To: design team. Subject: kick-off, dancing toy robot

A toy brand that sells through two large retail chains wants a dancing robot with lit eyes and ears for children from five years. It stands free on a table or hard floor and plays stored tunes. As it dances, its legs and arms move and its body rocks. A child starts it by touching it; there is no remote control. We plan for 200,000 a year. The chains reopen prices every season, so our cost ex works must be at most US$7.50 without cells and packaging, and no bought part may tie us to one source.

Targets:
- At most 225 mm high and 220 mm wide in any pose, and 420 g with cells.
- 4.5 V from household cells that parents can replace, with two hours of dancing on a set.
- One full dance step every 0.75 to 1.25 s, with the body rocking at least 5° each way.
- The child can set each arm by hand over at least 120°, and it stays there while the robot dances.
- Holding any limb while it runs does no damage.
- Toy safety: 70 N pull on any part a child can grip, 70 N push on the head, and 0.34 N m twist on an arm, with nothing coming off. Gaps that change beside moving limbs stay under 5 mm or over 12 mm. The cell cover needs a tool, and its fastener stays with the toy.

It is used indoors, in dry rooms.

We have our own toolroom, moulding, printing, decorating and assembly lines. Regular suppliers cover die casting, turned and headed parts, stampings, springs, sheet metal, rubber, textiles, circuit boards, motors and packaging.

**Design reasoning**

**What the dance asks of the legs**

I plan for 365 g with cells, or 3.6 N. Lifting one boot would be the liveliest dance. But the ankles stand about 29 mm off the centre line and the sole supports only 5 mm further in, so the centre of mass would have to move 24 mm sideways. A 6° rock, with the mass some 70 mm above the ankles, moves it 7 mm. So both boots stay down and slide, and the legs swing sideways like two levers.

Each leg turns on a hip pin, with its ankle 32.4 mm away. Half the weight acts at up to 25 mm from the hip: 1.8 N × 25 mm = 45 N mm. Boot drag at a friction of 0.3 adds about 11 while the sole lies flat. I design for 60 N mm.

**One crank for four limbs**

Separate motors for legs and arms would allow more dances, but each brings a gearbox, a driver and leads. The price aim rules them out. One motor turns one cross shaft with a crank at each end, and each crank pin works a leg and an arm.

The throw is 3 mm and the leg's lever 14 mm, so a leg swings by asin(3/14) = ±12.4°. With the pins in phase the legs would only spread. With the pins opposite, the body would only rock. A quarter turn apart gives both: the ankle heights differ by up to 6.3 mm over a 57 mm stance, a rock of 6.3° each way.

A slotted acetal yoke joins crank pin and leg, because the leg moves across the body and the pin fore and aft. The ankles are free. To keep the soles flat they need about ±9°, and they have stops at ±11°. The ankle is 36 mm up and only 5 mm from the inner edge of the sole's glides, so at a friction above 5/36 = 0.14 the drag can tip a closing boot on that edge. At the 0.3 taken above it will, so the glides must reach 36 × 0.3 = 11 mm inward, or the ankle sit lower. This must be tested.

**Motor and gears**

A 130-size motor is sold by many makers. At 4.5 V it gives 6,800 rpm unloaded and 1.5 mN m at stall. Four spur stages of 10:30 give 81:1. At 60% efficiency that is 1.5 × 81 × 0.6 = 73 mN m at the crank, of which a third, 24, may be used continuously.

One leg asks 60/14 × 3 = 13 mN m. Two legs a quarter turn apart ask at most 18, and the arms about 3 more. The average should be near 14, which slows the crank from 84 to about 67 rpm, or 0.9 s a step.

A worm would save stages. At perhaps 35% efficiency, though, the stall torque falls to 43 mN m, which leaves too little room for a slipping clutch below it.

The gears are moulded acetal, module 0.5. Three of them turn with headed steel axles that run in greased blind holes of the ABS case. Loads are a few newtons, so rolling bearings would be money wasted.

**When a child holds on**

The output gear is loose on the sleeve of a clutch disc, which is pressed on the crank shaft. A 5.8 N spring presses the gear's V grooves onto the disc's teeth. I estimate slip between 38 and 53 mN m, above the working load and below the stall.

Each arm hangs on a rocker, which a link from the crank pin swings by ±15°. The rocker turns a toothed ring, which a 3.5 N spring presses into 24 notches of the arm's hub, so the arm clicks in 15° steps at an estimated 37 to 46 mN m. An arm of about 22 g weighs on it with only 9 mN m, so the pose holds. The range is 157°. A lug on the shoulder hub then meets ribs in the rear torso. A twist of 0.34 N m puts 35 N on some 4 mm² there, or 9 MPa.

**Cells at the back, works in front**

Three AA cells give 4.5 V. I expect about 0.5 A on average, so two hours take 1 Ah. AAA cells would be flat before then. Cells in the boots would stand lower, but their leads would flex at hip and ankle on every step. Side by side in the back they need a bay 46 mm wide, and the gear case fits in front of it.

The door has two tabs and one M2 screw with a waisted shank. When undone, its thread cannot slip back through a thin web, so it stays in the door.

Controller, lights, speaker, switch and a touch foil behind the forehead sit in the head, which does not turn. Only four wires cross the neck, and none reaches a limb.

**Shells for 200,000 a year**

At this volume every plastic piece is injection moulded. Shells are ABS, mostly 1.6 to 2.2 mm thick. Head, torso and arms are parted front and rear so that seats for neck, shoulders, ears and antennae open toward the parting. Most faces along the pull have 0.6° of draft. At neck, wrists and antennae, where steel shuts on steel, they lean 3°. Spectacles and ear cups are a milky ABS over their lamps.

Legs, yokes, links, rockers and the glides under the soles are acetal, which slides well and takes bending. Fingers and antennae are TPE. Pins, gear axles and the crank shaft are cold headed, since turning 200,000 sets would waste time and steel. Contacts are stamped and nickel plated.

**Pulls and pushes**

The shoulder hub's 16.4 mm disc sits behind a 12.3 mm opening in the torso, so a pull on an arm goes into the shell and not into the rocker. Ribs in the torso's ceiling take a push on the head down into the gear case. Each leg has a stop about 1° beyond either end of its stroke.

The hardest case is 70 N sideways at the floor. It presses the leg's tail on the ankle tower with 70 × 36/10 = 252 N and loads the pin with 252 - 70 = 182 N. On the two 2 mm ABS cheeks that is 182/8 = 23 MPa. ABS yields at about 40, but the press fit and the notch at the hole have yet to be added. The tower's side wall, which takes the tail, is only about 1.6 mm thick and is the weaker place. It must be thickened or ribbed before release. At the hip stops, some 10 mm from their pin, the same pull gives about 70 × 60/10 = 420 N; the stress there has to be worked out.

**Putting it together**

Gears, motor, clutch and the right crank go into one case half, and three screws close it. The left crank, legs, rockers and arms follow, so the works can be run before they meet a shell. The pelvis slides up over the legs. Works and face are laid into the front torso, and the rear torso closes on them with six screws.

The head stays open until the torso is closed, so that the leads are plugged into the main board from behind. Different sockets keep the leads apart; only the three light leads are interchangeable. Boots go on at the end, each with one pressed pin. Four screws open the head for service. The boots are not meant to come off again.

**Check against the brief**

- Size: met. It is 200 mm high and under 205 in the dance (limit 225), and about 183 mm wide, or 193 with one arm up and the body leaning (limit 220).
- Mass: 365 g by estimate, to be weighed.
- Volume: the moulded, headed and stamped pieces suit it, but cavities and cycle times aren't planned yet.
- Supply: met, 4.5 V. Two hours a set: to be tested.
- Step time: 0.9 s by calculation. Tired cells give 84 × (56 - 14)/73 = 48 rpm, or 1.24 s, just inside 1.25; the voltage at which the dance should end has to be worked out. Rock: 6.3° by calculation with flat soles, to be tested.
- Arm setting: 157° by hand at rest. In the dance, an arm set near either end swings into its stop and clicks back. Eight clicks, or 120°, stay clear of the stops, so the target is just reached on paper, without slack; to be tested.
- Held limbs: to be tested. On tired cells the stall falls to about 56 mN m, barely above the clutch's upper limit of 53. A softer clutch spring must widen that gap; the work asks only 21.
- 70 N pull: to be tested. The side walls of the ankle tower, the legs and the soft antenna roots are the weak spots.
- 70 N push and 0.34 N m twist: to be tested.
- Gaps: missed at the boots. A ramp on each leg fills the hip slot as the leg swings, and on the floor the boots stay about 18 mm apart. But in a child's hand each can roll 9 + 11 = 20° from flat, which brings its sole 36 × sin 20° = 12 mm inward, so they meet. The boot tops also pass only some 5 to 9 mm below the pelvis. Before release, longer legs at the same splay, which set the boots both lower and wider apart, must keep more than 12 mm open in every position; what this costs in height and torque has to be worked out. The model still has the shorter legs. All other gaps: to be tested with rods.
- Cell cover: it needs a tool, met. The screw's hold in the door: to be tested.
- Cost: not costed; a costing against US$7.50 must precede release. One motor, plain bearings and headed pins serve it.
- Sources: motor, screws, cells and clips are common types. The waisted door screw is special, but any screw maker can supply it. Open: amplifier, fuse and plugs are single makers' types, and each needs a second source.

design.py (build123d, millimetres) builds the pieces and their assembly, and ends with product, the parts list, where each made piece names the folder of its shop programs. Its other words: bodies: what moves as one, the first standing still; joins: how the copies of a body hold; joints: a tree, each at 0 in the pose drawn; holds_by: the pair that keeps a setting, or hand, or load; flexible: thin and springy; stops: copies that meet at the end of a range; loops: pins that close a linkage; couples: gears, screws, belts and cables; followers: pushed along until they touch; springs: their two ends; cables: drawn only; order: each copy with the way it comes from, and how far; show: about six seconds of the product at work; set: formed after fitting; along: threaded on before the wire is fixed; yearly: how many are made in a year; spec: the ratings, loads, sizes and flows of such a product; drives: what moves each axis; tools: tool points with their payload. Part 1 of 3:

FILE: design.py
"""Dancing toy robot. One motor and a crank work both legs and both arms; spectacles and ears light up.

Sizes of the body are those of the upright robot at mid-stroke: x to its left, y to its back, and the shells part at y = 0.
"""
import math
from bisect import bisect
from functools import cache
from itertools import accumulate

from build123d import *
from build123d.topology import SkipClean


def sin(degrees):
    return math.sin(math.radians(degrees))


def cos(degrees):
    return math.cos(math.radians(degrees))


def tan(degrees):
    return math.tan(math.radians(degrees))


# ---------------------------------------------------------------- sizes

FRONT, REAR, LEFT, RIGHT = -1, 1, 1, -1
SIDES = (LEFT, RIGHT)
DRAFT, SHUT_OFF = 0.6, 3                                               # faces along the pull; sides of windows, where steel shuts on steel
WALL, THIN_WALL, RIB = 2.0, 1.6, 1.1
LIP_HEIGHT, LIP_PLAY = 1.2, 0.1

# Bosses and wells for 2.2 mm thread-forming screws
SCREW_D, SCREW_PILOT, SCREW_CLEAR = 2.2, 1.7, 2.4
BOSS_D, WELL_D, WELL_TUBE_D, WELL_FLOOR, BOSS_SPIGOT = 4.4, 4.8, 7.2, 2.0, 0.6
BOARD_THICK, BOARD_CORNER = 1.0, 2
STAKE_HEAD, STUD_PLAY = (1.8, 0.5), 0.15                               # a heat-staked head, in stud diameters across and high

# Head: rows of height, half width, depth in front, depth behind, fullness
HEAD_ROWS = [(121, 24, 17.5, 16, 2.5), (125, 32, 24.5, 22, 2.6), (129, 37.3, 29.3, 26, 2.8), (135, 40.3, 33, 29.5, 2.9),
             (145, 41, 35.6, 32, 2.9), (157, 40, 36.3, 32.5, 2.9), (168, 38.2, 34.6, 31, 2.9), (175, 35.6, 31.3, 28, 2.7),
             (180, 31, 26.5, 23.5, 2.45), (184, 23.8, 20.3, 18, 2.25), (186.7, 15.5, 13.3, 12, 2.1), (188.1, 7, 6, 5.5, 2), (188.4, 1.5, 1.2, 1.2, 2)]
HEAD_WALL, FACE_SINK, GROOVE_DEPTH, GROOVE_WIDTH, GROOVE_BEVEL = 2.2, 0.7, 0.45, 0.8, 0.5
FACE_HALF = [(17, 171.6, 60), (32, 169.6, 9), (35.5, 153, 30), (34.5, 135, 14), (21, 123)]
HELMET_SEAM = [(28.6, 168.2), (31, 172.1), (34.4, 174.6)]
JAW_SEAM = [(35, 129.4), (32, 133)]
TOUCH_PAD = (10.6, 177.3, 185.2)                     # half width, lower and upper edge
BROW_SLOT = (19, 174.4, 177.4, 1.5)                  # x, lower end, upper end, width
ANTENNA_RIB = [(24.6, 174, 1), (27.6, 174, 1), (29.6, 180.4), (25.4, 182.4)]
NECK_Z, NECK_HALF, NECK_DEPTH, NECK_FLANGE = 124, 12, 11, 2.5          # spigot on the face half, so that the back of the head comes off alone
HEAD_SCREWS = [(s * x, z, -8) for x, z in ((15, 176.3), (27, 132)) for s in SIDES]     # x, z, y where boss meets well

EYE_X, EYE_Z, RING_D, LENS_D, BRIDGE_RADIUS = 17.4, 148.2, 29, 22, 4.6
EYE_TAB = [(21.1, 153.9), (28.4, 161.9)]
EYE_TAB_WIDTH, FRAME_FLANGE, FRAME_FLOOR, FRAME_BASE = 3.3, 1.1, 1.4, -21.2
LENS_APEX, LENS_RADIUS, LENS_TURN, LENS_DIP = -35.2, 30, 13, 6.5
LIGHT_RADIUS, LIGHT_GROOVE, LIGHT_WALL = (RING_D + LENS_D) / 4, 1.4, 1.5      # the rings are hollow over their lamps
PEG_D, PEG_PAD_D, PEG_PAD_Y = 2.4, 5.6, -29.8
EYE_SCREWS = [(0, EYE_Z + s * 8.3) for s in (1, -1)]
EYE_BOARD_Y, EYE_BOARD_SIZE = -20, (59, 24)
MAIN_BOARD_Y, MAIN_BOARD_Z, MAIN_BOARD_SIZE = -8, 150, (44, 41)
MAIN_SCREWS = [(14, 167.3), (-14, 167.3), (0, 132.6)]
FOIL = (10, 174, 184, 0.1)                                             # half width, lower and upper edge, thickness

EAR_X, EAR_Z, EAR_LEAN, EAR_RADIUS, EAR_WALL = 39.2, 151.5, 5.5, 20.3, 1.5
EAR_STEPS = [(EAR_RADIUS, 2.4), (19.2, 3.1), (16.7, 7.7), (15.4, 8.1), (14.7, 9.4)]            # radius, height
EAR_CROWN, EAR_SEAT, EAR_FLANGE_RADIUS, EAR_FLANGE = 12.6, 3.4, 21.5, 2.3
EAR_BOARD_SIZE, EAR_BOARD_Z, EAR_KEY = (22, 20), 1, (1, 20.6)          # key: half width, inner radius
EAR_GATE_FLAT = EAR_FLANGE_RADIUS - 0.5        # keeps the gate's stub clear of the head's groove

ANTENNA_AT, ANTENNA_LEAN = (27.4, -4, 182), 25
ANTENNA_ROWS = [(-1.2, 3.7, 6, 6, 4), (6, 3.5, 5.5, 5.5, 4), (11.5, 3.3, 5, 5, 4), (13.6, 3, 4.5, 4.5, 3.5), (14.5, 1.9, 3.2, 3.2, 3)]
ANTENNA_NECK, ANTENNA_FLANGE = (2.2, 4, -3.4), (3.7, 7, -6.4)          # half width, half depth, lower face

SPEAKER_Z, SPEAKER_D, SPEAKER_FACE, SPEAKER_RIM, SPEAKER_DEPTH, MAGNET_D = 157.5, 29, 26.5, 2.5, 5, 13
CLAMP_SCREW_X, CLAMP_THICK, SOUND_SLOTS = 20, 1.8, [(-8, 7), (-4, 10), (0, 11), (4, 10), (8, 7)]
FOAM_D, FOAM_THICK, FOAM_SQUEEZED = 12, 1.5, 1
SPEAKER_BACK = SPEAKER_FACE - SPEAKER_DEPTH
CLAMP_Y = SPEAKER_BACK - FOAM_SQUEEZED
SWITCH_Z, SWITCH_Y, SWITCH_SCREW_X, SWITCH_TRAVEL, SWITCH_KNOB, SWITCH_FLOOR = 133.6, 21, 7.5, 3, 3, 23.8  # slide switch SS-12F15

# Torso
TORSO_ROWS = [(53, 31.2, 25.5, 24.5, 2.3), (58, 34.5, 29, 27.5, 2.3), (64, 36.3, 31.8, 29, 2.3), (70, 35.8, 30.8, 29, 2.3),
              (77, 34.8, 28.3, 28.5, 2.3), (84, 35.8, 28.5, 28.5, 2.3), (92, 38.3, 30, 29, 2.3), (101, 39.3, 30.3, 29, 2.35),
              (110, 38.6, 28.3, 28, 2.2), (116, 36.3, 25.8, 26, 2.2), (119.5, 32, 24, 24, 2.3), (122, 28.6, 22.8, 22.5, 2.4), (127, 28, 22.5, 21, 2.4)]
HIP_Z, TORSO_HALF = 56, 39.7
LOW_PLATE, PLATE, HIGH_PLATE = 0.55, 1.1, 1.8                          # how far the armour stands proud
CHEST_HALF = [(9.3, 110.6, 3), (13.8, 113.6, 3), (16, 119), (23, 119.1), (29.5, 120.4), (45, 120.4), (45, 83), (33, 81.5), (26.4, 81), (20, 90.6, 14)]
BIB_HALF = [(19, 118.7), (19, 108)]
STERNUM = (2.7, 91.3, 110.2)                                           # half width, lower and upper end
FLANK = [(21.6, 88), (20.2, 77.4), (23.5, 74.4), (28.8, 76.2), (46, 73), (46, 88)]
BELT_HALF = [(17, 77), (20.2, 73.3), (26.5, 70.8), (33, 69), (45, 69), (45, 50)]
BUCKLE_HALF = [(16.6, 76), (19.2, 70), (19.2, 61.4), (15, 52)]
BUCKLE_NOTCH_HALF = [(10.5, 60), (14.6, 51)]
GUARD_SEAM = [(31.4, 106.4), (32.4, 96, 14), (34.6, 90.6, 4), (37.2, 89.2)]
STUD_SCOOP = [(27.2, 121.5), (24, 111.4, 6), (29, 106.8, 4), (34, 109.4), (34, 121.5)]
WAIST_SEAMS = [[(24.9, 81.6), (25.3, 78.4), (25.3, 75.6)], [(26.6, 78.4), (33.8, 78.4)]]
DIMPLE = (22.2, 62.1, 2.2)                                             # x, z, diameter
POCKET_HALF, POCKET_FLOOR = [(14, 65, 4.5), (14, 75.4), (17.8, 76.2), (17.8, 87), (14.5, 89.5)], -24
PANEL = (11.8, 68.6, 88.9)                                             # half width, lower and upper edge
PANEL_FACE, PANEL_NOTCH, ROLL_Z, ROLL_RADIUS, ROLL_END = -31.2, (4.5, 85), 82.6, 6, 17.4
PANEL_SCREWS = [(s * 5, 77) for s in SIDES]
HIP_LUG, HIP_LUG_DEPTH, HIP_LUG_PROUD = [(28, 61), (37.6, 61), (44, 66), (44, 69), (36.5, 75), (28, 75)], 14.5, 4.5
LUG_WINDOW = (35.2, 37, 65, 68.8)
GUARD_ROWS = [(93, 32, 38.2, 5), (98, 30.5, 39.9, 12.5), (104, 29.6, 40.2, 17), (112, 29.4, 40.2, 19.2), (118, 29.6, 40.2, 16.6), (122, 30, 40.1, 11.3), (124.6, 30.8, 39.7, 3)]
STUD_X, STUD_Z, STUD_STEPS = 31.3, 113.2, [(5.6, -15), (5.1, -19.2), (4.5, -19.9), (3.1, -19.9), (2.6, -21), (1.8, -21), (1.4, -21.4)]
SHOULDER_Z, SHOULDER_DISH, SHOULDER_FLOOR, SHOULDER_INSIDE = 108.5, 11.5, 38.9, 37.2
TORSO_SCREWS = [(s * x, z, y) for x, z, y in ((32, 66.5, 2), (31, 91, 2), (29.3, 115.5, 8.5)) for s in SIDES]

PELVIS_ROWS = [(42.2, 1.5, 1.4, 1.2, 2), (42.6, 7, 6.6, 5.5, 2), (44.6, 16, 15.6, 13, 2.1), (48.8, 25, 22.7, 19.5, 2.2),
               (53.5, 30.3, 25.8, 22.8, 2.3), (56, 31.6, 26.5, 23.7, 2.3), (61, 32.9, 27.5, 24.8, 2.3)]
PELVIS_FLANGE, PELVIS_TOP, PELVIS_SEAMS = (33.4, 28, 25.3), 59.6, (6, 17)
LEG_SLOT_PLAY, SADDLE_X = 0.3, 1.6

# Cell bay for three IEC LR6 (AA) cells
CELL_D, CELL_LENGTH, CELL_PITCH = 14.3, 50.3, 15.6
BAY_HALF, BAY_BOTTOM, BAY_TOP, BAY_FLOOR, BAY_RIM, BACK_Y, BAY_WALL = 23.2, 63.5, 119, 16.2, 31, 33, 1.3
HUMP_HALF, DOOR_HALF, DOOR_SCREW_Z, DOOR_TAB = 26, 24.4, 60.2, (5.8, 9.8, 2.2)
LOCK_D, LOCK_LENGTH, LOCK_THREAD, LOCK_WAIST, LOCK_HEAD = 2, 8, 3, 1.4, (4, 1.6)     # captive screw M2 of the door
LOCK_NUT, LOCK_WEB, DOOR_BOSS_D, DOOR_BOSS_END = (4, 1.6), 1, 6.8, 26.2              # nut ISO 4032; the web keeps the screw in the door
NUT_STOP, NUT_STOP_Y = (2, 3.2), 26.7                                                # width and height of the lug behind the nut, and its end
CONTACT_THICK, CONTACT_HEIGHT, CONTACT_SLOT, CONTACT_TAG = 0.5, 11.5, 0.6, (2.4, 4.4, 3.2)
CONTACT_TAB, CONTACT_RIB, TAB_PLAY = (-3.6, -1.2, 2.2), 1.2, 0.3                     # tab: from, to, length bent over; a rib parts the plates
FUSE_SIZE, FUSE_PITCH, FUSE_WIRE, FUSE_LEADS = (7.4, 3, 12.2), 5.1, 0.5, (6, 3)      # resettable fuse MF-R090, with its leads cropped
CELL_SPRING = dict(wire=0.45, outer=4.8, active_coils=3, free_length=7, fitted_length=BAY_TOP - BAY_BOTTOM - 2 * CONTACT_THICK - CELL_LENGTH)

# Gearbox: four stages of 10:30 give 81:1
MODULE, PINION_TEETH, WHEEL_TEETH, TOOTH_SHIFT, PRESSURE_ANGLE = 0.5, 10, 30, 0.3, 20
GEAR_CENTRES = MODULE * (PINION_TEETH + WHEEL_TEETH) / 2 + 0.1
CRANK_AT, STAGE_ANGLES = (3, 72), (90, 199, 88, 65)                    # y, z of the crank; direction from each shaft to the next
WHEEL_WIDTH, WHEEL_X, PINION_END = 2, (13.6, 11, 8.4), (10.4, 7.8, 1.4)    # inner faces of the first, second and third gear
MOTOR_PINION_X, AXLE_D, AXLE_LENGTH, AXLE_BODY_D = (12.6, 15.7), 2, 36, 2.5
MOTOR_FACE, MOTOR_LENGTH, MOTOR_D, MOTOR_FLATS, MOTOR_SHAFT, MOTOR_TAG = 9.5, 25, 20, 15, 8, 7.3          # 130 motor
CASE_HALF, CASE_BOSS_END, AXLE_PLAY = 17.6, 19.6, 0.12
LEAD_D, LEAD_BEND, LEAD_CLIPS = 1, 3.2, (-14.4, 10)                    # 26 AWG; y of the clips of the motor's leads
CASE_OUTLINE = [(13.4, 61.6, 3), (13.4, 115, 4), (-17.8, 115, 4), (-17.8, 61.6, 4)]
CASE_SCREWS = [(-13.3, 66.1), (-13.3, 110.5), (9, 110.5)]
SHAFT_D, SHAFT_HALF, SHAFT_FLAT, SHAFT_SEAT_D, SHAFT_COLLAR_D = 3, 18.3, 1, 3.2, 3.8     # a flat at each end clocks the crank from the start of its press
JOURNAL_D, JOURNAL_END, CRANK_D, CRANK_X = 7, 11, 13, (17.8, 19.8)
CRANK_THROW, CRANK_PHASE, CRANK_PIN_D, PIN_PLAY, PIN_END = 3, 90, 4.4, 0.2, 26
OUTPUT_X, CLUTCH_X, CLUTCH_D, SLEEVE_D, SLEEVE_END = (1.8, 5), (5.1, 7.6), 13, 5.6, -9.5
NOTCH_FLANK, NOTCH_DEPTH, CLUTCH_NOTCHES, CLUTCH_RADII = 52, 0.55, 12, (3.6, 6.2)
# 5.8 N. With the gear's friction on its sleeve and in its mesh, the clutch lifts at 38 mN m (mu 0.15) and is over the crest by 53 (mu 0.2); the stall on tired cells is 56.
CLUTCH_SPRING = dict(wire=0.6, outer=7, active_coils=5, free_length=19.5, fitted_length=OUTPUT_X[0] + JOURNAL_END)

# Legs: levers that swing sideways on hip pins under the gear case. Their outline is given from the hip, at mid-stroke.
HIP_AT, LEG_Y, LEG_LENGTH, LEG_SPLAY, LEG_LEVER = (8, 57.5), CRANK_AT[0], 32.4, 39.5, 14      # x, z; the ankle lies so far out from plumb
LEG_DEPTH, LEG_FACE, LEG_OVERRUN = 8, 2.4, 1                           # a stop lies this many degrees past each end of the stroke
LEG_TOP = [(-3.6, 2.6, 3), (3, 3.2), (10.3, 1.95), (12.6, 3.2), (19, 3.2, 1), (19.2, -4.5, 20)]
LEG_RAMP = [(13.3, -11.6, 3), (10.6, -9.2, 1), (5.5, -10.2), (3.9, -10.8, 0.5)]                      # it keeps the gap in the pelvis under 5 mm
LEG_POCKETS = [[(4.4, 0.6, 0.8), (2.2, -3.6, 0.8), (5, -8, 0.8), (9.2, -7.2, 0.8), (9.8, -0.2, 0.8)],
               [(12, -3.2, 0.8), (11.6, -6.8, 0.8), (15.3, -10.6, 2), (18.2, -22, 0.8), (21.5, -21.6, 0.8), (17, -4.6, 2), (16.8, -3.2, 0.8)]]
STRUT_WIDTH, STRUT_LEAN = 7.6, 14
HIP_PIN_D, HIP_HEAD, CLIP_GROOVE, CLIP_D, CLIP_THICK = 3, (5.5, 1), 2.3, 6, 0.6      # E-clip DIN 6799
HIP_HUB_D, HIP_HUB_HALF, CASE_LUG, CASE_LUG_REACH = 6.4, 7, 2.2, 3.9
YOKE_X, YOKE_THICK, YOKE_LENGTH, YOKE_BAR, YOKE_EYE_D = 22, 3.4, 14.5, 2.6, 5
ANKLE_HEIGHT, ANKLE_STOPS, TAIL_LENGTH = 36, (-11, 11), 10             # stops: the boot's outer edge up, against the leg
FORK_GAP, FORK_WALL, TOWER_HALF, STOP_GAP, RIVET_HEAD = 4.2, 2, 5.5, 4, (3.4, 0.7)   # forks of the ankle and the yoke, and their pins

# Boot, from its ankle: rows of height, inner side, outer side, toe, heel, fullness
FOOT_ROWS = [(0, -14.4, 36.4, -30, 31, 3), (6, -14.2, 36.1, -29.7, 30.6, 3), (12, -13.6, 34.9, -28, 29.6, 3), (17, -12.7, 32.8, -24.5, 27.6, 3),
             (21, -11.6, 30, -19, 24.3, 3), (24, -9, 26, -12, 18, 2.8), (25.3, -4, 20, -5, 9, 2.5)]
SHAFT_ROWS = [(14, -11, 29.3, -15.6, 19, 3), (24, -10.3, 27.5, -14.5, 18, 3), (33, -9.7, 24.2, -13.5, 16, 3), (42, -9.2, 19.8, -12, 13.5, 3), (52, -8.7, 14, -9.6, 10.6, 3)]
BOOT_TOP = [(-25, 42), (7, 42, 9), (14, 49.4, 2), (25, 45)]
BOOT_COLLAR = [(-25, 38.2), (6, 38.2, 7), (13.2, 46), (13.2, 60), (-25, 60)]
SHIN_PLATE = [(-7, 12), (24.4, 12), (12.6, 42), (-6, 42)]
CREST_GROOVE, MOUTH_NOTCH = [(13.7, 48), (14.7, 50.5), (12.7, 50.5)], (5.8, 0.7)     # notch: outer end, half width
HEEL_COUNTER = [(-13.5, -2), (-11, 17.5, 4), (45, 17.5), (45, -2)]
BOOT_WALL, BOOT_MOUTH, SOLE_Z, SOLE_THICK = 1.8, (-7.2, 4.2, -4.4, 4.4), 1.2, 2
SOLE_SCREWS, SOLE_SCREW_Z = [(27, -13), (27, 13), (-5, -14)], 7.5
PAD_SIZE, PAD_THICK, PAD_AT = (32, 5), 2, [(10.5, -21), (10.5, 21)]    # the boots shuffle on these glides
PAD_BEVEL, PAD_STUD_D, PAD_STUD_X = 0.5, 2, 10

# Arm drive
ARM_SWING, LINK_LENGTH, LINK_X, LINK_EYE_D, LINK_SHANK = 15, 37.5, (24.2, 25.8), 7.8, (4, 2.5)
LEVER = CRANK_THROW / sin(ARM_SWING)
SHOULDER_AXLE_D, SHOULDER_AXLE_HALF, AXLE_CHAMFER = 3, 29.2, 0.3
LEVER_X, POST_D, POST_END, SPIGOT_END = (22, 24), 5.6, 34.5, 37
PRONG, PRONG_END = (4.9, 6.9, 1.6), 34.3                               # inner and outer radius, half width
DETENT_X, DETENT_D, DETENT_NOTCHES, DETENT_RADII = (32.4, 34.6), 15.6, 24, (6, 7.6)
# 3.5 N. With the friction on the prongs, the shoulder clicks at 37 to 46 mN m (mu 0.2); it would lock only from mu 0.43.
DETENT_SPRING = dict(wire=0.7, outer=8.1, active_coils=3, free_length=10.4, fitted_length=DETENT_X[0] - LEVER_X[1])
HUB_X, HUB_D, HUB_JOURNAL_D, HUB_LUG_RADIUS, HUB_LUG_ANGLE = (34.7, 37.2), 16.4, 12, 10.6, 45
TONGUE_SQUARE, TONGUE_CORNER, TONGUE_BORE, TONGUE_END = 9.2, 2, 6.7, 49.8
SOCKET_RIBS = [(40, 41.7), (46.6, 48)]                                 # they bear on the tongue in each half of the arm
ARM_LOW, ARM_HIGH = -10, 147                                           # stops, forward from hanging; raised, the cuff nearly meets the ear

# Arm, hanging from its shoulder
ARM_START, UPPER_ARM_D, UPPER_ARM_BEND, UPPER_ARM_ANGLE, UPPER_ARM_RUN = 39.3, 17.4, 14, 50, 13
CUFF_AT, CUFF_SPLAY = (62.7, 0, -32), 17
CUFF_ROWS = [(-1, -15.6, 15.6, 15.6, 2), (2, -16.2, 16.1, 16.1, 2), (7, -16.5, 16.3, 16.2, 2), (13, -15.6, 15.7, 15.9, 2.05), (17.5, -10.8, 14.6, 15, 2.2),
             (22, -6, 13.2, 13.4, 2.3), (26.5, -1.8, 11.4, 10.8, 2.3), (30, 1.8, 9.4, 6.4, 2.2), (31.4, 4.4, 7.2, 1.8, 2)]
CUFF_SEAM = [(4.2, -0.6), (4.2, 11.5), (9, 15), (6.5, 27)]
CUFF_VENTS = [(8.2, 11.2, 6.2 + 2 * k, 7.2 + 2 * k) for k in range(3)]
UPPER_ARM_SEAM = [(54.5, 4.5), (50, -0.7), (52, -9.6), (46, -14.6)]
SHOULDER_SCREW, FOREARM_SCREW = (46, -0.6), (-3.5, 12.5)
WRIST_NECK, WRIST_FLANGE = (9, 7), (11, 8.4, 2.4)                      # half width, half depth, thickness

# Hand, from the cuff's rim
DOME_RADIUS, DOME_HEIGHT, HAND_WALL = 14.6, 11, 1.5
HAND_OUTLINE = [(-7.4, -4), (11.6, -4), (16.4, -17, 0.8), (6, -21.4, 22), (-7.4, -21.2, 0.8)]
HAND_ARCH, HAND_BACK, PALM_DEPTH, PALM_SCREW = 30, 7.2, 5.2, (3.5, -13)
FINGER_D, WEB_THICK, FINGER_RING = 7.4, 2.4, (2.9, 0.8)               # ring: radius at its root, half width
FINGERS = [((-2.2, -16.5), (-2.9, -28.6), (-3.4, -34.2), 2), ((5.6, -16.8), (8.3, -27), (9, -33), 2),
           ((11.2, -14.8), (16.4, -22.2), (18.2, -26.8), 1.6), ((-10.6, -7.6), (-12.9, -14.6), (-15, -18.6), 4.4)]      # root, knuckle, tip, droop

CRANK_TURN, BOOT_TILT, ARM_CLICKS = 105, 4.5, {LEFT: -4, RIGHT: 1}

# ---------------------------------------------------------------- modelling helpers

def spot(axis, u, v, w):
    """The point (u, v) of a sketch that lies at w on the axis: x takes (y, z), y takes (x, z), z takes (x, y)."""
    return Vector(*{"x": (w, u, v), "y": (u, w, v), "z": (u, v, w)}[axis])


def contour(points, axis, at, grow=0.0):
    """The edges round corners (u, v) or (u, v, radius), moved outward by grow."""
    flat = [Vector(p[0], p[1]) for p in points]
    sense = 1 if sum(a.cross(b).Z for a, b in zip(flat, flat[1:] + flat[:1])) > 0 else -1
    place, corners = lambda p: spot(axis, p.X, p.Y, at), []
    for k, p in enumerate(flat):
        a, b = (p - flat[k - 1]).normalized(), (flat[(k + 1) % len(flat)] - p).normalized()
        p += Vector(a.Y + b.Y, -a.X - b.X) * (sense * grow / (1 + a.dot(b)))
        turn = math.atan2(a.cross(b).Z, a.dot(b))
        if len(points[k]) > 2:
            radius = max(points[k][2] + grow * math.copysign(1, turn * sense), 0.1)
            leg, rise = radius * math.tan(abs(turn) / 2), radius * (1 / math.cos(turn / 2) - 1)
            corners.append([place(q) for q in (p - a * leg, p + (b - a).normalized() * rise, p + b * leg)])
        else:
            corners.append([place(p)])
    edges = []
    for this, following in zip(corners, corners[1:] + corners[:1]):
        edges += [Edge.make_three_point_arc(*this)] if len(this) > 1 else []
        edges.append(Edge.make_line(this[-1], following[0]))
    return edges


def outline(points, axis, at, grow=0.0):
    return Wire(contour(points, axis, at, grow))


def prism(points, axis, start, end, draft=0.0, grow=0.0):
    """The outline drawn out from start to end, narrowing by the draft angle."""
    first = outline(points, axis, start, grow)
    if not draft:
        return Solid.extrude(Face(first), spot(axis, 0, 0, end - start))
    return Solid.make_loft([first, outline(points, axis, end, grow - abs(end - start) * tan(draft))], ruled=True)


def turned(profile, axis="z", at=(0, 0)):
    """A profile of (radius, place along the axis), revolved about the line through at."""
    ring = Solid.revolve(Face(outline(profile, "y", 0)), 360, Axis.Z)
    plane = Plane(spot(axis, *at, 0), x_dir=(0, 1, 0) if axis == "x" else (0.6, 0, 0.8) if axis == "y" else (0.6, 0.8, 0), z_dir=spot(axis, 0, 0, 1))
    return ring.moved(Location(plane))


def post(axis, at, start, end, d, draft=0.0):
    """A round post or hole, d across at start, narrowing by the draft angle."""
    return turned([(0, start), (d / 2, start), (d / 2 - abs(end - start) * tan(draft), end), (0, end)], axis, at)


def oblong(u0, u1, v0, v1, radius=0.0):
    return [(u, v, radius) if radius else (u, v) for u, v in ((u0, v0), (u1, v0), (u1, v1), (u0, v1))]


def block(x0, x1, y0, y1, z0, z1):
    return prism(oblong(x0, x1, y0, y1), "z", z0, z1)


def flipped(points):
    return [(-p[0], *p[1:]) for p in reversed(points)]


def whole(points):
    """A symmetric outline from its half."""
    return points + flipped(points)


def pair(points):
    return [points, flipped(points)]


def stroke(path, width):
    """The outline of a line of that width along the path."""
    flat, sides = [Vector(p[0], p[1]) for p in path], ([], [])
    for k, p in enumerate(flat):
        a = (p - flat[k - 1] if k else flat[1] - p).normalized()
        b = (flat[k + 1] - p).normalized() if k + 1 < len(flat) else a
        across, bend = Vector(a.Y + b.Y, -a.X - b.X) * (width / 2 / (1 + a.dot(b))), math.copysign(width / 2, a.cross(b).Z)
        for side, way in zip(sides, (1, -1)):
            q = p + across * way
            side.append((q.X, q.Y, path[k][2] + way * bend) if len(path[k]) > 2 else (q.X, q.Y))
    return sides[0] + sides[1][::-1]


def polar(radius, angle, centre=(0, 0)):
    return centre[0] + radius * cos(angle), centre[1] + radius * sin(angle)


def hexagon(across):
    return [polar(across / 2 / cos(30), 60 * k) for k in range(6)]


def arch(z, x0, x1, y, depth, n, lean):
    """Half a superellipse at height z, from x1 to x0 on the line y; n is how full it is, and lean its draft at that line."""
    x, half, lean = (x0 + x1) / 2, (x1 - x0) / 2, min(lean * abs(depth), 0.2 * (x1 - x0))
    turns = [k * 180 / 240 for k in range(241)]
    rise = [sin(t) ** (2 / n) if 0 < t < 180 else 0 for t in turns]
    fine = [(x + (half - lean * r) * math.copysign(abs(cos(t)) ** (2 / n), cos(t)), y + depth * r, z) for t, r in zip(turns, rise)]
    run = [0, *accumulate(math.dist(a, b) for a, b in zip(fine, fine[1:]))]
    marks = [(bisect(run, s := run[-1] * k / 12) - 1, s) for k in range(1, 12)]
    points = [fine[0], *(Vector(fine[i]) + (Vector(fine[i + 1]) - Vector(fine[i])) * ((s - run[i]) / (run[i + 1] - run[i])) for i, s in marks), fine[-1]]
    ways = [Vector(-lean, way * depth, 0).normalized() * (run[-1] / 12) for way in (1, -1)]
    return Edge.make_spline([Vector(p) for p in points], ways, parameters=list(range(13)), scale=False)


def evened(rows, grow, count):
    """Rows at even steps on curves through the given ones that never overshoot, moved outward by grow."""
    steps = [math.hypot(b[0] - a[0], max(abs(v - u) for u, v in zip(a[1:5], b[1:5]))) for a, b in zip(rows, rows[1:])]
    rates = [[(v - u) / h for u, v in zip(a, b)] for a, b, h in zip(rows, rows[1:], steps)]
    slopes = [rates[0], *([2 * p * q / (p + q) if p * q > 0 else 0 for p, q in zip(a, b)] for a, b in zip(rates, rates[1:])), rates[-1]]
    laid, out = [], []
    for i in range(count):
        s, k = i * sum(steps) / (count - 1), 0
        while k < len(steps) - 1 and s > steps[k]:
            s, k = s - steps[k], k + 1
        t, h = s / steps[k], steps[k]
        laid.append([(1 + 2 * t) * (1 - t) ** 2 * a + t * (1 - t) ** 2 * h * p + t * t * (3 - 2 * t) * b + t * t * (t - 1) * h * q
                     for a, b, p, q in zip(rows[k], rows[k + 1], slopes[k], slopes[k + 1])])
    for k, row in enumerate(laid):
        a, b = laid[max(k - 1, 0)], laid[min(k + 1, count - 1)]
        flare = [way * (b[i] - a[i]) / (b[0] - a[0]) for i, way in zip((1, 2, 3, 4), (-1, 1, -1, 1))]
        lift = -grow * math.sin(math.atan(sum(flare) / 4))
        sizes = [row[i] + way * (grow * math.hypot(1, s) + s * lift) for i, way, s in zip((1, 2, 3, 4), (-1, 1, -1, 1), flare)]
        out.append((row[0] + lift, *sizes, row[5], min(math.hypot(1, max(map(abs, flare[:2]))), 3)))
    return out


def skin(rows, grow=0.0, side=0, count=16, draft=1.5):
    """A smooth solid along z through rows (z, x0, x1, y0, y1, fullness). side -1 or 1 gives the front or rear half, which runs a little past y = 0."""
    wires, past = [], side * (0.15 * grow - 1.6)
    for z, x0, x1, y0, y1, n, steep in evened(rows, grow, count):
        if side:
            edge = arch(z, x0, x1, past, (y0 if side < 0 else y1) - past, n, steep * tan(draft))
            wires.append(Wire([edge, Edge.make_line(edge @ 1, edge @ 0)]))
        else:
            wires.append(Wire([arch(z, x0, x1, (y0 + y1) / 2, way * (y1 - y0) / 2, n, tan(draft)) for way in (1, -1)]))
    return Solid.make_loft(wires)


def centred(rows):
    """Rows (z, half width, depth in front, depth behind, fullness) of a body that is the same left and right."""
    return [(z, -half, half, -front, rear, n) for z, half, front, rear, n in rows]


def joined(shapes):
    shapes = [s for shape in shapes for s in shape.solids()]
    with SkipClean():
        return Compound(shapes[0].fuse(*shapes[1:]).solids() if len(shapes) > 1 else shapes)


def less(shape, *tools):
    with SkipClean():
        return Compound(shape.cut(*(s for tool in tools for s in tool.solids())).solids())


def within(shape, bound):
    with SkipClean():
        return Compound([s for each in shape.solids() for s in ShapeList(each.intersect(bound) or []).solids()])


def rounded(shape, radius, where):
    """The solid with a fillet on each edge whose middle lies there."""
    solid = shape.solid()
    return solid.fillet(radius, [edge for edge in solid.edges() if where(edge @ 0.5)])


def put(*shapes):
    add([s for shape in shapes for s in shape.solids()], clean=False)


def cut(*shapes):
    add([s for shape in shapes for s in shape.solids()], mode=Mode.SUBTRACT, clean=False)


def beyond(side):
    """All that lies past the parting plane y = 0, seen from the half on that side."""
    return block(-200, 200, 0, -side * 200, -200, 300)


# ---------------------------------------------------------------- shared features of the shells

def fence(points, side, grow=0.0):
    """The drafted bound of a half shell."""
    return prism(points, "y", -side * 3, side * 55, DRAFT, grow + 3 * tan(DRAFT))


def relief(points, rows, side, low, high, bevel, start=-3.0):
    """The room over a plate (bevel > 0) or a recess (bevel < 0) whose sloping edge runs between two layers of a skin, low and high."""
    layers = {grow: evened(rows, grow, 40) for grow in (low, high)}

    def depth(grow, at):
        laid = layers[grow]
        k = min(max(bisect([row[0] for row in laid], at.Z), 1), len(laid) - 1)
        share = min(max((at.Z - laid[k - 1][0]) / (laid[k][0] - laid[k - 1][0]), 0), 1)
        _, x0, x1, y0, y1, n, _ = (a + (b - a) * share for a, b in zip(laid[k - 1], laid[k]))
        return (y1 if side == REAR else -y0) * max(1 - abs((2 * at.X - x0 - x1) / (x1 - x0)) ** n, 0) ** (1 / n)

    tiers = [[], [], [], []]
    for edge, foot, crest in zip(*(contour(points, "y", 0, grow) for grow in (0, bevel / 2, -bevel / 2))):
        count = max(3, math.ceil(edge.length / 3) + 1)
        stations = []
        for a, b in ((foot @ (k / (count - 1)), crest @ (k / (count - 1))) for k in range(count)):
            under = max(depth(low, a) - 0.3, start + 1.5)
            stations.append([Vector(p.X, side * y, p.Z) for p, y in ((a, start), (a, under), (b, max(depth(high, b) + 0.3, under + 0.8)), (b, 45))])
        for tier, spots in zip(tiers, zip(*stations)):
            tier.append(Edge.make_spline(list(spots), parameters=list(range(count))))
    return Solid.make_loft([Wire(tier) for tier in tiers], ruled=True)


def sinking(points, side, start=-3.0):
    """The room over a recess or groove."""
    return prism(points, "y", side * start, side * 45)


def notch(half, depth, side, *radius):
    """The outline of a notch in a half shell, so wide at the parting. Its sides lean, since the halves of the mould shut on each other there."""
    return whole([(half + 2 * tan(SHUT_OFF), -side * 2), (half - depth * tan(SHUT_OFF), side * depth, *radius)])


def rib(points, top, root):
    """A rib that stands from root up to top along y, thickest at its root."""
    return prism(points, "y", top, root, -DRAFT)


def boss(axis, at, top, root):
    return post(axis, at, top, root, BOSS_D, -DRAFT)


def pilot(axis, at, top, way, depth):
    """The drafted hole for a thread-forming screw, with its lead-in."""
    mouth, end = SCREW_PILOT / 2 + 0.04, top + way * depth
    return turned([(0, top - way), (mouth + 0.3, top - way), (mouth + 0.3, top), (mouth, top + way * 0.3), (mouth - depth * tan(DRAFT), end), (0, end)], axis, at)


def well_tube(axis, at, meet, way, length=45):
    return post(axis, at, meet - way * BOSS_SPIGOT, meet + way * length, WELL_TUBE_D, -DRAFT)


def well(axis, at, meet, way, length=48, thick=WELL_FLOOR):
    """The seat of the boss, the screw's hole, and the well that its head lies in."""
    seat, floor, mouth = BOSS_D / 2 + 0.1, meet + way * thick, meet + way * length
    return turned([(0, meet - way), (seat + 0.2, meet - way), (seat, meet), (SCREW_CLEAR / 2, meet), (SCREW_CLEAR / 2, floor), (WELL_D / 2, floor),
                   (WELL_D / 2 + length * tan(DRAFT), mouth), (0, mouth)], axis, at)


def stud(axis, at, root, face, d, staked):
    """A stud through a wall that ends at face: as moulded, or with its end staked to a head of the same volume."""
    across, high = STAKE_HEAD
    if not staked:
        return post(axis, at, root, face + across**2 * high * d, d)
    return turned([(0, root), (d / 2, root), (d / 2, face), (across * d / 2, face), (across * d / 2, face + high * d), (0, face + high * d)], axis, at)


def parted(shell, side, body, wall, zones):
    """The shell cut at the parting. In the zones the front half keeps a lip, and the rear half gets its rebate."""
    if side == FRONT:
        return less(shell, less(beyond(side), *(within(body(-wall / 2, FRONT), prism(zone, "y", -1, LIP_HEIGHT)) for zone in zones)))
    rebates = (within(body(-wall / 2 + LIP_PLAY, FRONT), prism(zone, "y", -0.5, LIP_HEIGHT + LIP_PLAY, grow=0.2)) for zone in zones)
    return less(less(shell, beyond(side)), *rebates)


def mirrored(part):
    with BuildPart() as other:
        put(part.mirror(Plane.YZ))
    return other.part


# ---------------------------------------------------------------- head

EAR_PLACES = [Pos(s * EAR_X, 0, EAR_Z) * Rot(0, s * (90 - EAR_LEAN), 0) for s in SIDES]
ANTENNA_PLACES = [Pos(s * ANTENNA_AT[0], *ANTENNA_AT[1:]) * Rot(0, s * ANTENNA_LEAN, 0) for s in SIDES]
HEAD_BOUND = oblong(-60, 60, NECK_Z, 210)
HEAD_LIPS = [oblong(-19, 19, 180, 195)]


@cache
def head_skin(grow, side):
    return skin(centred(HEAD_ROWS), grow, side, 20)


def spectacle_prism(grow):
    """Both rings and their bridge, drawn forward through the face."""
    reach = RING_D / 2 + BRIDGE_RADIUS
    rise = math.sqrt(reach**2 - EYE_X**2)

    def rim(y, radius):
        x, z = EYE_X * (1 - radius / reach), rise * radius / reach
        arcs = [((s * x, s * z), (0, s * (rise - reach + radius)), (-s * x, s * z)) for s in SIDES]
        arcs += [((-s * x, s * z), (-s * (EYE_X + radius), 0), (-s * x, -s * z)) for s in SIDES]
        return Wire([Edge.make_three_point_arc(*((u, y, EYE_Z + v) for u, v in arcs[k])) for k in (0, 2, 1, 3)])

    return Solid.make_loft([rim(FRAME_BASE - depth, RING_D / 2 + grow - depth * tan(DRAFT)) for depth in (0, 19)], ruled=True)


def eye_tabs(grow):
    return [prism(tab, "y", FRAME_BASE, FRAME_BASE - 20, DRAFT, grow) for tab in pair(stroke(EYE_TAB, EYE_TAB_WIDTH))]


def ear_slab(low, high, draft=DRAFT):
    """A layer square to the ear's axis, between those heights at the flange's rim, that thickens toward the parting."""
    middle, far = ((EAR_FLANGE_RADIUS - y) * tan(draft) for y in (0, 50))
    return prism([(-50, low - far), (0, low - middle), (50, low - far), (50, high + far), (0, high + middle), (-50, high + far)], "x", -45, 45)


def head_notches(side, grow=0.0):
    """The seats of ears, antennae and wires, which open to the parting."""
    groove, seat, play = EAR_FLANGE_RADIUS + 0.2 + grow, EAR_RADIUS + 0.2 + grow, 0.1 + grow
    ear = joined([within(post("z", (0, 0), -9, 0, 2 * groove), ear_slab(-EAR_SEAT - EAR_FLANGE - 0.15 - grow, grow - EAR_SEAT)), post("z", (0, 0), -EAR_SEAT - 1, 30, 2 * seat)])
    ears = [place * ear for place in EAR_PLACES]
    (foot, half, depth, _, _), (neck, neck_depth, _) = ANTENNA_ROWS[0], ANTENNA_NECK
    floor = prism(oblong(-depth, depth, foot + 0.1, 25), "y", side * (depth + play), -side * 9, -DRAFT, play)
    pockets = [within(floor, Pos(0, -ANTENNA_AT[1], 0) * prism(notch(half + 0.2, 12, side), "z", -5, 30, grow=play))]
    if side == REAR:
        return [*ears, *(place * pocket for place in ANTENNA_PLACES for pocket in pockets)]
    pockets.append(prism(oblong(-neck, neck, -8, 0), "y", -neck_depth - play, 9, -DRAFT, play))
    wires = prism(notch(NECK_HALF - 1.9, NECK_DEPTH - 1.8, FRONT), "z", NECK_Z - 30, NECK_Z + 3, grow=grow)
    return [*ears, *(place * pocket for place in ANTENNA_PLACES for pocket in pockets), wires]


def neck_spigot():
    under = NECK_Z - WALL - 0.15
    neck = prism(notch(NECK_HALF, NECK_DEPTH, FRONT), "z", under - 1, NECK_Z + 1)
    flange = prism(oblong(-NECK_HALF - NECK_FLANGE, NECK_HALF + NECK_FLANGE, under - WALL, under), "y", 0.7, -NECK_DEPTH - NECK_FLANGE, DRAFT)
    return [neck, flange]


def head_shell(side):
    """What both halves share: skin, ear seats, antenna seats and the ribs behind the ear flanges."""
    seats = [place * turned([(0, 0), (EAR_RADIUS + 1, 0), (EAR_RADIUS + 2.7, -EAR_SEAT), (EAR_RADIUS + 2.7, -10), (0, -10)]) for place in EAR_PLACES]
    room = within(head_skin(-HEAD_WALL, side), fence(HEAD_BOUND, side, -WALL))
    room = less(room, *(place * less(block(-40, 40, -45, 45, -EAR_SEAT - 2, 10), ear_slab(-9, -EAR_SEAT)) for place in EAR_PLACES))
    shell = less(joined([within(head_skin(0, side), fence(HEAD_BOUND, side)), *seats]), room)
    behind = -EAR_SEAT - EAR_FLANGE - 0.25
    ear_ribs = [less(place * rib(oblong(-30, 30, behind - RIB, behind), -side, side * 36), place * post("z", (0, 0), -12, 0, 2 * EAR_RADIUS - 5)) for place in EAR_PLACES]
    if side == FRONT:
        ear_ribs = [less(each, prism(oblong(-50, 50, EYE_Z - 9, EYE_Z + 9), "y", -40, 5, -DRAFT)) for each in ear_ribs]
    pads = [place * rib(oblong(-5, 5, ANTENNA_NECK[2] + 0.2, 0), -ANTENNA_AT[1] - side * 0.8, side * 30) for place in ANTENNA_PLACES]
    neck = neck_spigot() if side == FRONT else []
    return parted(joined([shell, inside_head(side, *ear_ribs), inside_head(side, *pads), *neck]), side, head_skin, HEAD_WALL, HEAD_LIPS)


def inside_head(side, *features):
    """Ribs and bosses, ended in the wall."""
    return within(within(Compound([s for f in features for s in f.solids()]), head_skin(-1.4, side)), block(-60, 60, -60, 60, NECK_Z + 1, 200))


def make_head_front():
    with BuildPart() as head:
        put(head_shell(FRONT))
        # sunken face under the helmet's peak, touch pad, brow slots and seams
        x, low, high, width = BROW_SLOT
        marks = [oblong(-TOUCH_PAD[0], *TOUCH_PAD, 1), *pair(oblong(x - width / 2, x + width / 2, low, high, 0.6))]
        marks += [line for path in (HELMET_SEAM, JAW_SEAM) for line in pair(stroke(path, GROOVE_WIDTH))]
        rows = centred(HEAD_ROWS)
        cut(less(relief(whole(FACE_HALF), rows, FRONT, -FACE_SINK, 0, -0.9, 13), head_skin(-FACE_SINK, FRONT)))
        cut(*(less(relief(mark, rows, FRONT, -GROOVE_DEPTH, 0, -GROOVE_BEVEL, 10), head_skin(-GROOVE_DEPTH, FRONT)) for mark in marks))
        put(*(less(within(head_skin(0.6, FRONT), relief(shape, rows, FRONT, 0, 0.6, 0.7, 8)), head_skin(-1, FRONT)) for shape in pair(ANTENNA_RIB)))
        # window of the spectacles
        cut(spectacle_prism(0.15))
        cut(*eye_tabs(0.15))
        # bosses for the rear half and the boards
        bosses = [*HEAD_SCREWS, *((x, z, EYE_BOARD_Y) for x, z in EYE_SCREWS), *((x, z, MAIN_BOARD_Y) for x, z in MAIN_SCREWS)]
        put(inside_head(FRONT, *(boss("y", (x, z), y, -40) for x, z, y in bosses)))
        cut(*(pilot("y", (x, z), y, -1, 8.5) for x, z, y in bosses))
        cut(*head_notches(FRONT))
    return head.part


def switch_pocket(grow=0.0):
    return prism(oblong(-5.2, 5.2, SWITCH_Z - 4, SWITCH_Z + 4, 2), "y", SWITCH_FLOOR - grow, 40, -2, grow)


def make_head_rear():
    """Sound slots, speaker seat, switch pocket and screw wells"""
    with BuildPart() as head:
        put(head_shell(REAR))
        rim = SPEAKER_D / 2 + 0.15
        seat = turned([(rim + 0.2, SPEAKER_FACE - SPEAKER_RIM), (rim + 1.3, SPEAKER_FACE - SPEAKER_RIM), (rim + 1.5, 40), (rim - 1.4, 40), (rim - 1.1, SPEAKER_FACE), (rim, SPEAKER_FACE)], "y", (0, SPEAKER_Z))
        bosses = [(s * x, z, y, depth) for x, z, y, depth in ((CLAMP_SCREW_X, SPEAKER_Z, CLAMP_Y, 5.6), (SWITCH_SCREW_X, SWITCH_Z, SWITCH_Y, 6.5)) for s in SIDES]
        put(inside_head(REAR, seat, switch_pocket(THIN_WALL)))
        put(inside_head(REAR, *(boss("y", (x, z), y, 40) for x, z, y, _ in bosses)))
        room = joined([head_skin(-1.4, REAR), block(-45, 45, -20, 1, NECK_Z, 195)])
        put(*(within(well_tube("y", (x, z), y, 1), room) for x, z, y in HEAD_SCREWS))
        cut(switch_pocket(), *(well("y", (x, z), y, 1) for x, z, y in HEAD_SCREWS), *(pilot("y", (x, z), y, 1, depth) for x, z, y, depth in bosses))
        reach = (SWITCH_KNOB + SWITCH_TRAVEL) / 2 + 0.3
        cut(prism(oblong(-reach, reach, SWITCH_Z - 1.8, SWITCH_Z + 1.8), "y", SWITCH_FLOOR - 3, SWITCH_FLOOR + 1))
        cut(*(prism(oblong(-half, half, SPEAKER_Z + z - 0.75, SPEAKER_Z + z + 0.75, 0.7), "y", SPEAKER_FACE, 40) for z, half in SOUND_SLOTS))
        cut(*head_notches(REAR))
        put(*(place * ear_key() for place in EAR_PLACES))
    return head.part

def light_grooves(grow=0.0):
    """The hollow in the back of each ring."""
    half = LIGHT_GROOVE / 2 + grow
    groove = [(LIGHT_RADIUS - half - 0.1, FRAME_BASE), (LIGHT_RADIUS + half + 0.1, FRAME_BASE), (LIGHT_RADIUS + half - 0.1, -40), (LIGHT_RADIUS - half + 0.1, -40)]
    return [within(turned(groove, "y", (s * EYE_X, EYE_Z)), head_skin(grow - LIGHT_WALL, FRONT)) for s in SIDES]


def make_spectacles():
    back = HEAD_WALL + 0.1
    with BuildPart() as frame:
        put(within(head_skin(0, FRONT), spectacle_prism(0)))
        cut(*(post("y", (s * EYE_X, EYE_Z), FRAME_BASE + 1, -40, LENS_D, -DRAFT) for s in SIDES))
        put(*(within(head_skin(0.6, FRONT), tab) for tab in eye_tabs(0)))
        # the flange behind the face carries the lenses
        flange = joined([spectacle_prism(FRAME_FLANGE), *eye_tabs(0.8), *(post("y", at, FRAME_BASE + 1, -41, WELL_TUBE_D + 2.4, DRAFT) for at in EYE_SCREWS)])
        put(within(flange, head_skin(-back, FRONT)))
        cut(head_skin(-back - FRAME_FLOOR, FRONT))
        cut(*light_grooves())
        # sleeves round the face's bosses, clamped by the eye board
        put(*(within(post("y", at, EYE_BOARD_Y, -40, WELL_TUBE_D, -DRAFT), head_skin(-back - 0.7, FRONT)) for at in EYE_SCREWS))
        cut(*(post("y", at, EYE_BOARD_Y + 1, -40, BOSS_D + 0.2, -DRAFT) for at in EYE_SCREWS))
        # flat pads that the lenses are staked on
        put(*(within(post("y", (s * EYE_X, EYE_Z), PEG_PAD_Y, -40, PEG_PAD_D, -DRAFT), head_skin(-back - 0.7, FRONT)) for s in SIDES))
        cut(*(post("y", (s * EYE_X, EYE_Z), PEG_PAD_Y + 1, -40, PEG_D + STUD_PLAY) for s in SIDES))
    return frame.part


@cache
def make_lens_left(staked=True):
    inward = Vector(-sin(LENS_TURN) * cos(LENS_DIP), cos(LENS_TURN) * cos(LENS_DIP), sin(LENS_DIP))
    with BuildPart() as lens:
        with Locations(Vector(EYE_X, LENS_APEX, EYE_Z) + inward * LENS_RADIUS):
            Sphere(LENS_RADIUS, rotation=(0, 0, 90))
        add(post("y", (EYE_X, EYE_Z), FRAME_BASE, -40, LENS_D - 0.05, DRAFT), mode=Mode.INTERSECT)
        cut(head_skin(-HEAD_WALL - 0.07, FRONT), eye_tabs(0.15)[0])
        put(stud("y", (EYE_X, EYE_Z), LENS_APEX + 2, PEG_PAD_Y, PEG_D, staked))
    return lens.part


def make_lens_right(staked=True):
    return mirrored(make_lens_left(staked))


def ear_key(grow=0.0):
    half, inner = EAR_KEY
    return prism(oblong(-half, half, inner, EAR_FLANGE_RADIUS + 1), "z", -EAR_SEAT - EAR_FLANGE - 0.6, -EAR_SEAT + 0.4, grow=grow)


def make_ear_cup():
    base, top = -EAR_SEAT - EAR_FLANGE, EAR_STEPS[-1]
    with BuildPart() as cup:
        with BuildSketch(Plane.XZ):
            with BuildLine():
                Polyline((EAR_RADIUS - EAR_WALL + 0.2, base), (EAR_FLANGE_RADIUS, base), (EAR_FLANGE_RADIUS, -EAR_SEAT - 0.05), (EAR_RADIUS + 0.1, -EAR_SEAT - 0.05), *EAR_STEPS)
                TangentArc((0, EAR_CROWN), top, tangent=(1, 0))
                Line((0, EAR_CROWN), (0, EAR_CROWN - EAR_WALL))
                TangentArc((0, EAR_CROWN - EAR_WALL), (top[0] - 1.1, top[1] - 1.1), tangent=(1, 0))
                Polyline((top[0] - 1.1, top[1] - 1.1), (EAR_STEPS[2][0] - 1.2, EAR_STEPS[2][1] - 1.1), (EAR_RADIUS - EAR_WALL - 0.3, 1.2), (EAR_RADIUS - EAR_WALL + 0.2, base))
            make_face()
        revolve(axis=Axis.Z)
        # a tab on the front of the cap
        tab = turned([(10.5, top[1] + 1), (top[0] - 0.5, top[1] - 0.8), (EAR_STEPS[2][0] - 0.2, EAR_STEPS[2][1] - 0.6), (top[0] + 0.7, top[1] + 0.3), (10.6, top[1] + 2)])
        put(within(tab, prism([(-3.4, -18), (3.4, -18), (1.5, -10), (-1.5, -10)], "z", 0, 20)))
        # boss for the light board, and a notch for the key in the rear head
        put(boss("z", (0, 0), EAR_BOARD_Z, EAR_CROWN - 1))
        cut(pilot("z", (0, 0), EAR_BOARD_Z, 1, 8), ear_key(0.1))
        # a flat on the flange for the gate
        cut(block(EAR_GATE_FLAT, EAR_FLANGE_RADIUS + 1, -EAR_RADIUS, EAR_RADIUS, base - 1, 0))
    return cup.part


def make_antenna():
    with BuildPart() as antenna:
        put(skin(centred(ANTENNA_ROWS), count=12))
        for (half, depth, low), high in ((ANTENNA_NECK, 0), (ANTENNA_FLANGE, ANTENNA_NECK[2])):
            put(prism(oblong(-half, half, -depth, depth, 0.8), "z", low, high))
    return antenna.part


def make_speaker_clamp():
    """A bar over the speaker's magnet"""
    with BuildPart() as clamp:
        with BuildSketch():
            SlotCenterToCenter(2 * CLAMP_SCREW_X, 7)
            Circle(MAGNET_D / 2 + 1.4)
            with Locations(*((s * CLAMP_SCREW_X, 0) for s in SIDES)):
                Circle(SCREW_CLEAR / 2, mode=Mode.SUBTRACT)
        extrude(amount=-CLAMP_THICK)
        with BuildSketch():
            Circle(MAGNET_D / 2 + 1.4)
            Circle(MAGNET_D / 2 + 0.2, mode=Mode.SUBTRACT)
        extrude(amount=FOAM_SQUEEZED + 1.2, taper=1)
    return clamp.part


def make_speaker_pad():
    """Foam under the clamp, squeezed by a third"""
    with BuildPart() as pad:
        with BuildSketch():
            Circle(FOAM_D / 2)
        extrude(amount=FOAM_THICK)
    return pad.part


# ---------------------------------------------------------------- torso

TORSO_BOUND = oblong(-TORSO_HALF, TORSO_HALF, HIP_Z, NECK_Z)
TORSO_LIPS = pair(oblong(30, 45, 77, 90))
SHOULDER = (0, SHOULDER_Z)
CELL_Y = BAY_FLOOR + CELL_D / 2 + 0.1
CELL_X = (CELL_PITCH, 0, -CELL_PITCH)
CONTACT_HALF = (CELL_PITCH - CONTACT_RIB) / 2 - 0.1
CELL_ENDS = (BAY_BOTTOM + CONTACT_THICK, BAY_TOP - CONTACT_THICK)
END_WALLS = [Pos(0, BAY_FLOOR, CELL_ENDS[1]), Pos(0, BAY_FLOOR, CELL_ENDS[0]) * Rot(0, 180, 0)]        # top and bottom, each with a single and a double contact
CONTACT_X = {1: CELL_PITCH, 2: -CELL_PITCH / 2}                        # by the cells that it serves
LEAD_FORKS = [(-21.5, z) for z in (82, 100)]                           # x, z; they hold the minus lead to the back of the bay


@cache
def torso_skin(grow, side):
    return skin(centred(TORSO_ROWS), grow, side, 20)


@cache
def guards(grow, side):
    left = skin([(z, x0, x1, -depth, depth, 4) for z, x0, x1, depth in GUARD_ROWS], grow, side, 12)
    return [left, left.mirror(Plane.YZ)]


@cache
def hip_lugs(grow, side):
    return [within(torso_skin(HIP_LUG_PROUD + grow, side), prism(lug, "y", -side * 3, side * (HIP_LUG_DEPTH + grow), 2, grow)) for lug in pair(HIP_LUG)]


@cache
def pelvis_skin(grow):
    return skin(centred(PELVIS_ROWS), grow, count=18)


def pelvis_flange(grow=0.0):
    half, front, rear = (size + grow for size in PELVIS_FLANGE)
    return skin(centred([(HIP_Z + WALL + 0.1 - grow / 2, half, front, rear, 2.3), (PELVIS_TOP + grow, half + 0.03, front + 0.03, rear + 0.03, 2.3)]), count=2)


def hump(grow=0.0):
    return prism(oblong(-HUMP_HALF, HUMP_HALF, HIP_Z + 0.5, NECK_Z - 0.5, 4), "y", BACK_Y + grow, 6, -DRAFT, grow)


def torso_room(side, wall=WALL):
    rooms = [torso_skin(-wall, side), *guards(-wall, side)]
    bound = oblong(-SHOULDER_INSIDE - WALL, SHOULDER_INSIDE + WALL, HIP_Z, NECK_Z)
    return joined([within(joined(rooms), fence(bound, side, -wall)), *hip_lugs(-wall, side), *([hump(-wall)] if side == REAR else [])])


def torso_notches(side, grow=0.0):
    """The seats of neck, shoulder hubs and pelvis, which open to the parting."""
    # the rear half has only a shallow relief under the gate mark of the head
    half, depth, low = (NECK_HALF, NECK_DEPTH, NECK_Z - 4) if side == FRONT else (NECK_HALF + NECK_FLANGE, 3, NECK_Z - 0.4 - grow)
    neck = prism(notch(half, depth, side), "z", low, NECK_Z + 30, grow=0.15 + grow)
    journal, reach, dish = HUB_JOURNAL_D / 2 + 0.15 + grow, HUB_LUG_RADIUS + 0.5 + grow, SHOULDER_DISH + grow
    inside, floor = SHOULDER_INSIDE + 0.05 + grow, SHOULDER_FLOOR - grow
    thrust = prism([(34, -12), (inside, -12), (inside + 12 * tan(DRAFT), 0), (inside, 12), (34, 12)], "z", SHOULDER_Z - 15, SHOULDER_Z + 15)
    seat = turned([(0, 35), (journal, 35), (journal, floor), (dish, floor + 0.15), (dish + 0.5, 70), (0, 70)], "x", SHOULDER)
    hub = joined([within(post("x", SHOULDER, 33, 40, 2 * reach), thrust), seat])
    hubs = [hub, hub.mirror(Plane.YZ)]
    return [neck, *hubs, joined([pelvis_skin(0.15 + grow), pelvis_flange(0.15 + grow)])]


def armour(side, height, *outlines):
    low = PLATE if height == HIGH_PLATE else 0
    return [within(torso_skin(height, side), relief(points, centred(TORSO_ROWS), side, low, height, height - low + 0.2)) for points in outlines]


def torso_shell(side, plates):
    outer = joined([torso_skin(0, side), *plates, *guards(0, side)])
    outer = joined([within(outer, fence(TORSO_BOUND, side)), *hip_lugs(0, side), *([hump()] if side == REAR else [])])
    return parted(less(outer, torso_room(side)), side, torso_skin, WALL, TORSO_LIPS)


def inside_torso(side, *features):
    """Ribs and bosses, ended in the wall."""
    return within(Compound([s for f in features for s in f.solids()]), torso_midwall(side))


@cache
def torso_midwall(side):
    return torso_room(side, 0.9)


def belly_pocket(grow=0.0):
    return prism(whole(POCKET_HALF), "y", POCKET_FLOOR + grow, -42, -4, grow - 0.2)


def case_room():
    return prism(CASE_OUTLINE, "x", -CASE_HALF - 0.1, CASE_HALF + 0.1, grow=-0.1)


def ceiling_ribs(side, top):
    """They carry a push on the head down into the side walls of the gear case"""
    inner = NECK_HALF + NECK_FLANGE + 0.8
    return inside_torso(side, *(rib(shape, top, side * 40) for shape in pair(oblong(inner, inner + RIB, CASE_OUTLINE[1][1] + 0.05, NECK_Z))))


def make_torso_front():
    half, low, high = STERNUM
    with BuildPart() as torso:
        # chest, belt and buckle plates, bib, flanks, breastbone and the studs on the shoulder guards
        chest, belt = armour(FRONT, PLATE, whole(CHEST_HALF), whole(BELT_HALF))
        plates = [less(chest, *(prism(scoop, "y", -8, -32, -3, -0.6) for scoop in pair(STUD_SCOOP))), belt, *armour(FRONT, LOW_PLATE, whole(BIB_HALF), *pair(FLANK))]
        plates += armour(FRONT, HIGH_PLATE, oblong(-half, half, low, high), whole(BUCKLE_HALF))
        plates += [turned([(0, -8), (STUD_STEPS[0][0] + 0.3, -8), *STUD_STEPS, (0, STUD_STEPS[-1][1])], "y", (s * STUD_X, STUD_Z)) for s in SIDES]
        put(torso_shell(FRONT, plates))
        x, z, d = DIMPLE
        marks = [whole(BUCKLE_NOTCH_HALF), *pair(oblong(x - d / 2, x + d / 2, z - d / 2, z + d / 2, d / 2 - 0.1)), *pair(stroke(GUARD_SEAM, GROOVE_WIDTH))]
        marks = [relief(mark, centred(TORSO_ROWS), FRONT, 0.7, PLATE, -GROOVE_BEVEL, 9) for mark in marks]
        cut(*(less(mark, torso_skin(0.7, FRONT)) for mark in marks))
        seams = [relief(line, centred(TORSO_ROWS), FRONT, 0.2, LOW_PLATE, -GROOVE_BEVEL, 5) for path in WAIST_SEAMS for line in pair(stroke(path, GROOVE_WIDTH))]
        cut(*(less(seam, torso_skin(0.2, FRONT)) for seam in seams))
        cut(*(sinking(window, FRONT, HIP_LUG_DEPTH - 0.7) for window in pair(oblong(*LUG_WINDOW, 0.4))))
        # ribs that hold the gear case, and bosses for the rear half
        ribs = [rib(oblong(-22, 22, 69, 69 + RIB), -11, -40), *(rib(shape, -9, -40) for shape in pair(oblong(10, 10 + RIB, 104, 118)))]
        put(inside_torso(FRONT, *(less(each, case_room()) for each in ribs)))
        put(ceiling_ribs(FRONT, -3))
        put(inside_torso(FRONT, belly_pocket(WALL)))
        put(inside_torso(FRONT, *(boss("y", (x, z), y, -40) for x, z, y in TORSO_SCREWS)))
        put(*(boss("y", (x, z), y, -2) for x, z, y in TORSO_SCREWS))
        cut(belly_pocket(), *(pilot("y", (x, z), y, -1, 9) for x, z, y in TORSO_SCREWS))
        cut(*(post("y", at, POCKET_FLOOR - 1, POCKET_FLOOR + WALL + 1, SCREW_CLEAR) for at in PANEL_SCREWS))
        cut(*torso_notches(FRONT))
    return torso.part


def bay_box(grow=0.0):
    return prism(oblong(-BAY_HALF, BAY_HALF, BAY_BOTTOM, BAY_TOP), "y", BAY_FLOOR - grow, 45, -DRAFT, grow)


def bay(wall):
    """The cell bay from outside, with its long edges round."""
    return rounded(bay_box(wall), BAY_WALL / 2 + wall, lambda p: p.Y < BAY_FLOOR and abs(p.X) > BAY_HALF)


def bay_room():
    """Two dividers part the cells. The corners are round, except where the contact plates stand on the floor."""
    dividers = pair(oblong(CELL_PITCH / 2 - 0.6, CELL_PITCH / 2 + 0.6, BAY_BOTTOM + 6, BAY_TOP - 6))
    room = less(bay_box(), *(prism(divider, "y", BAY_FLOOR - 0.5, CELL_Y - 1.5, DRAFT) for divider in dividers))
    return rounded(room, BAY_WALL / 2, lambda p: abs(p.X) > 1 if p.Y < BAY_FLOOR + 0.1 else CELL_Y < p.Y < BACK_Y)
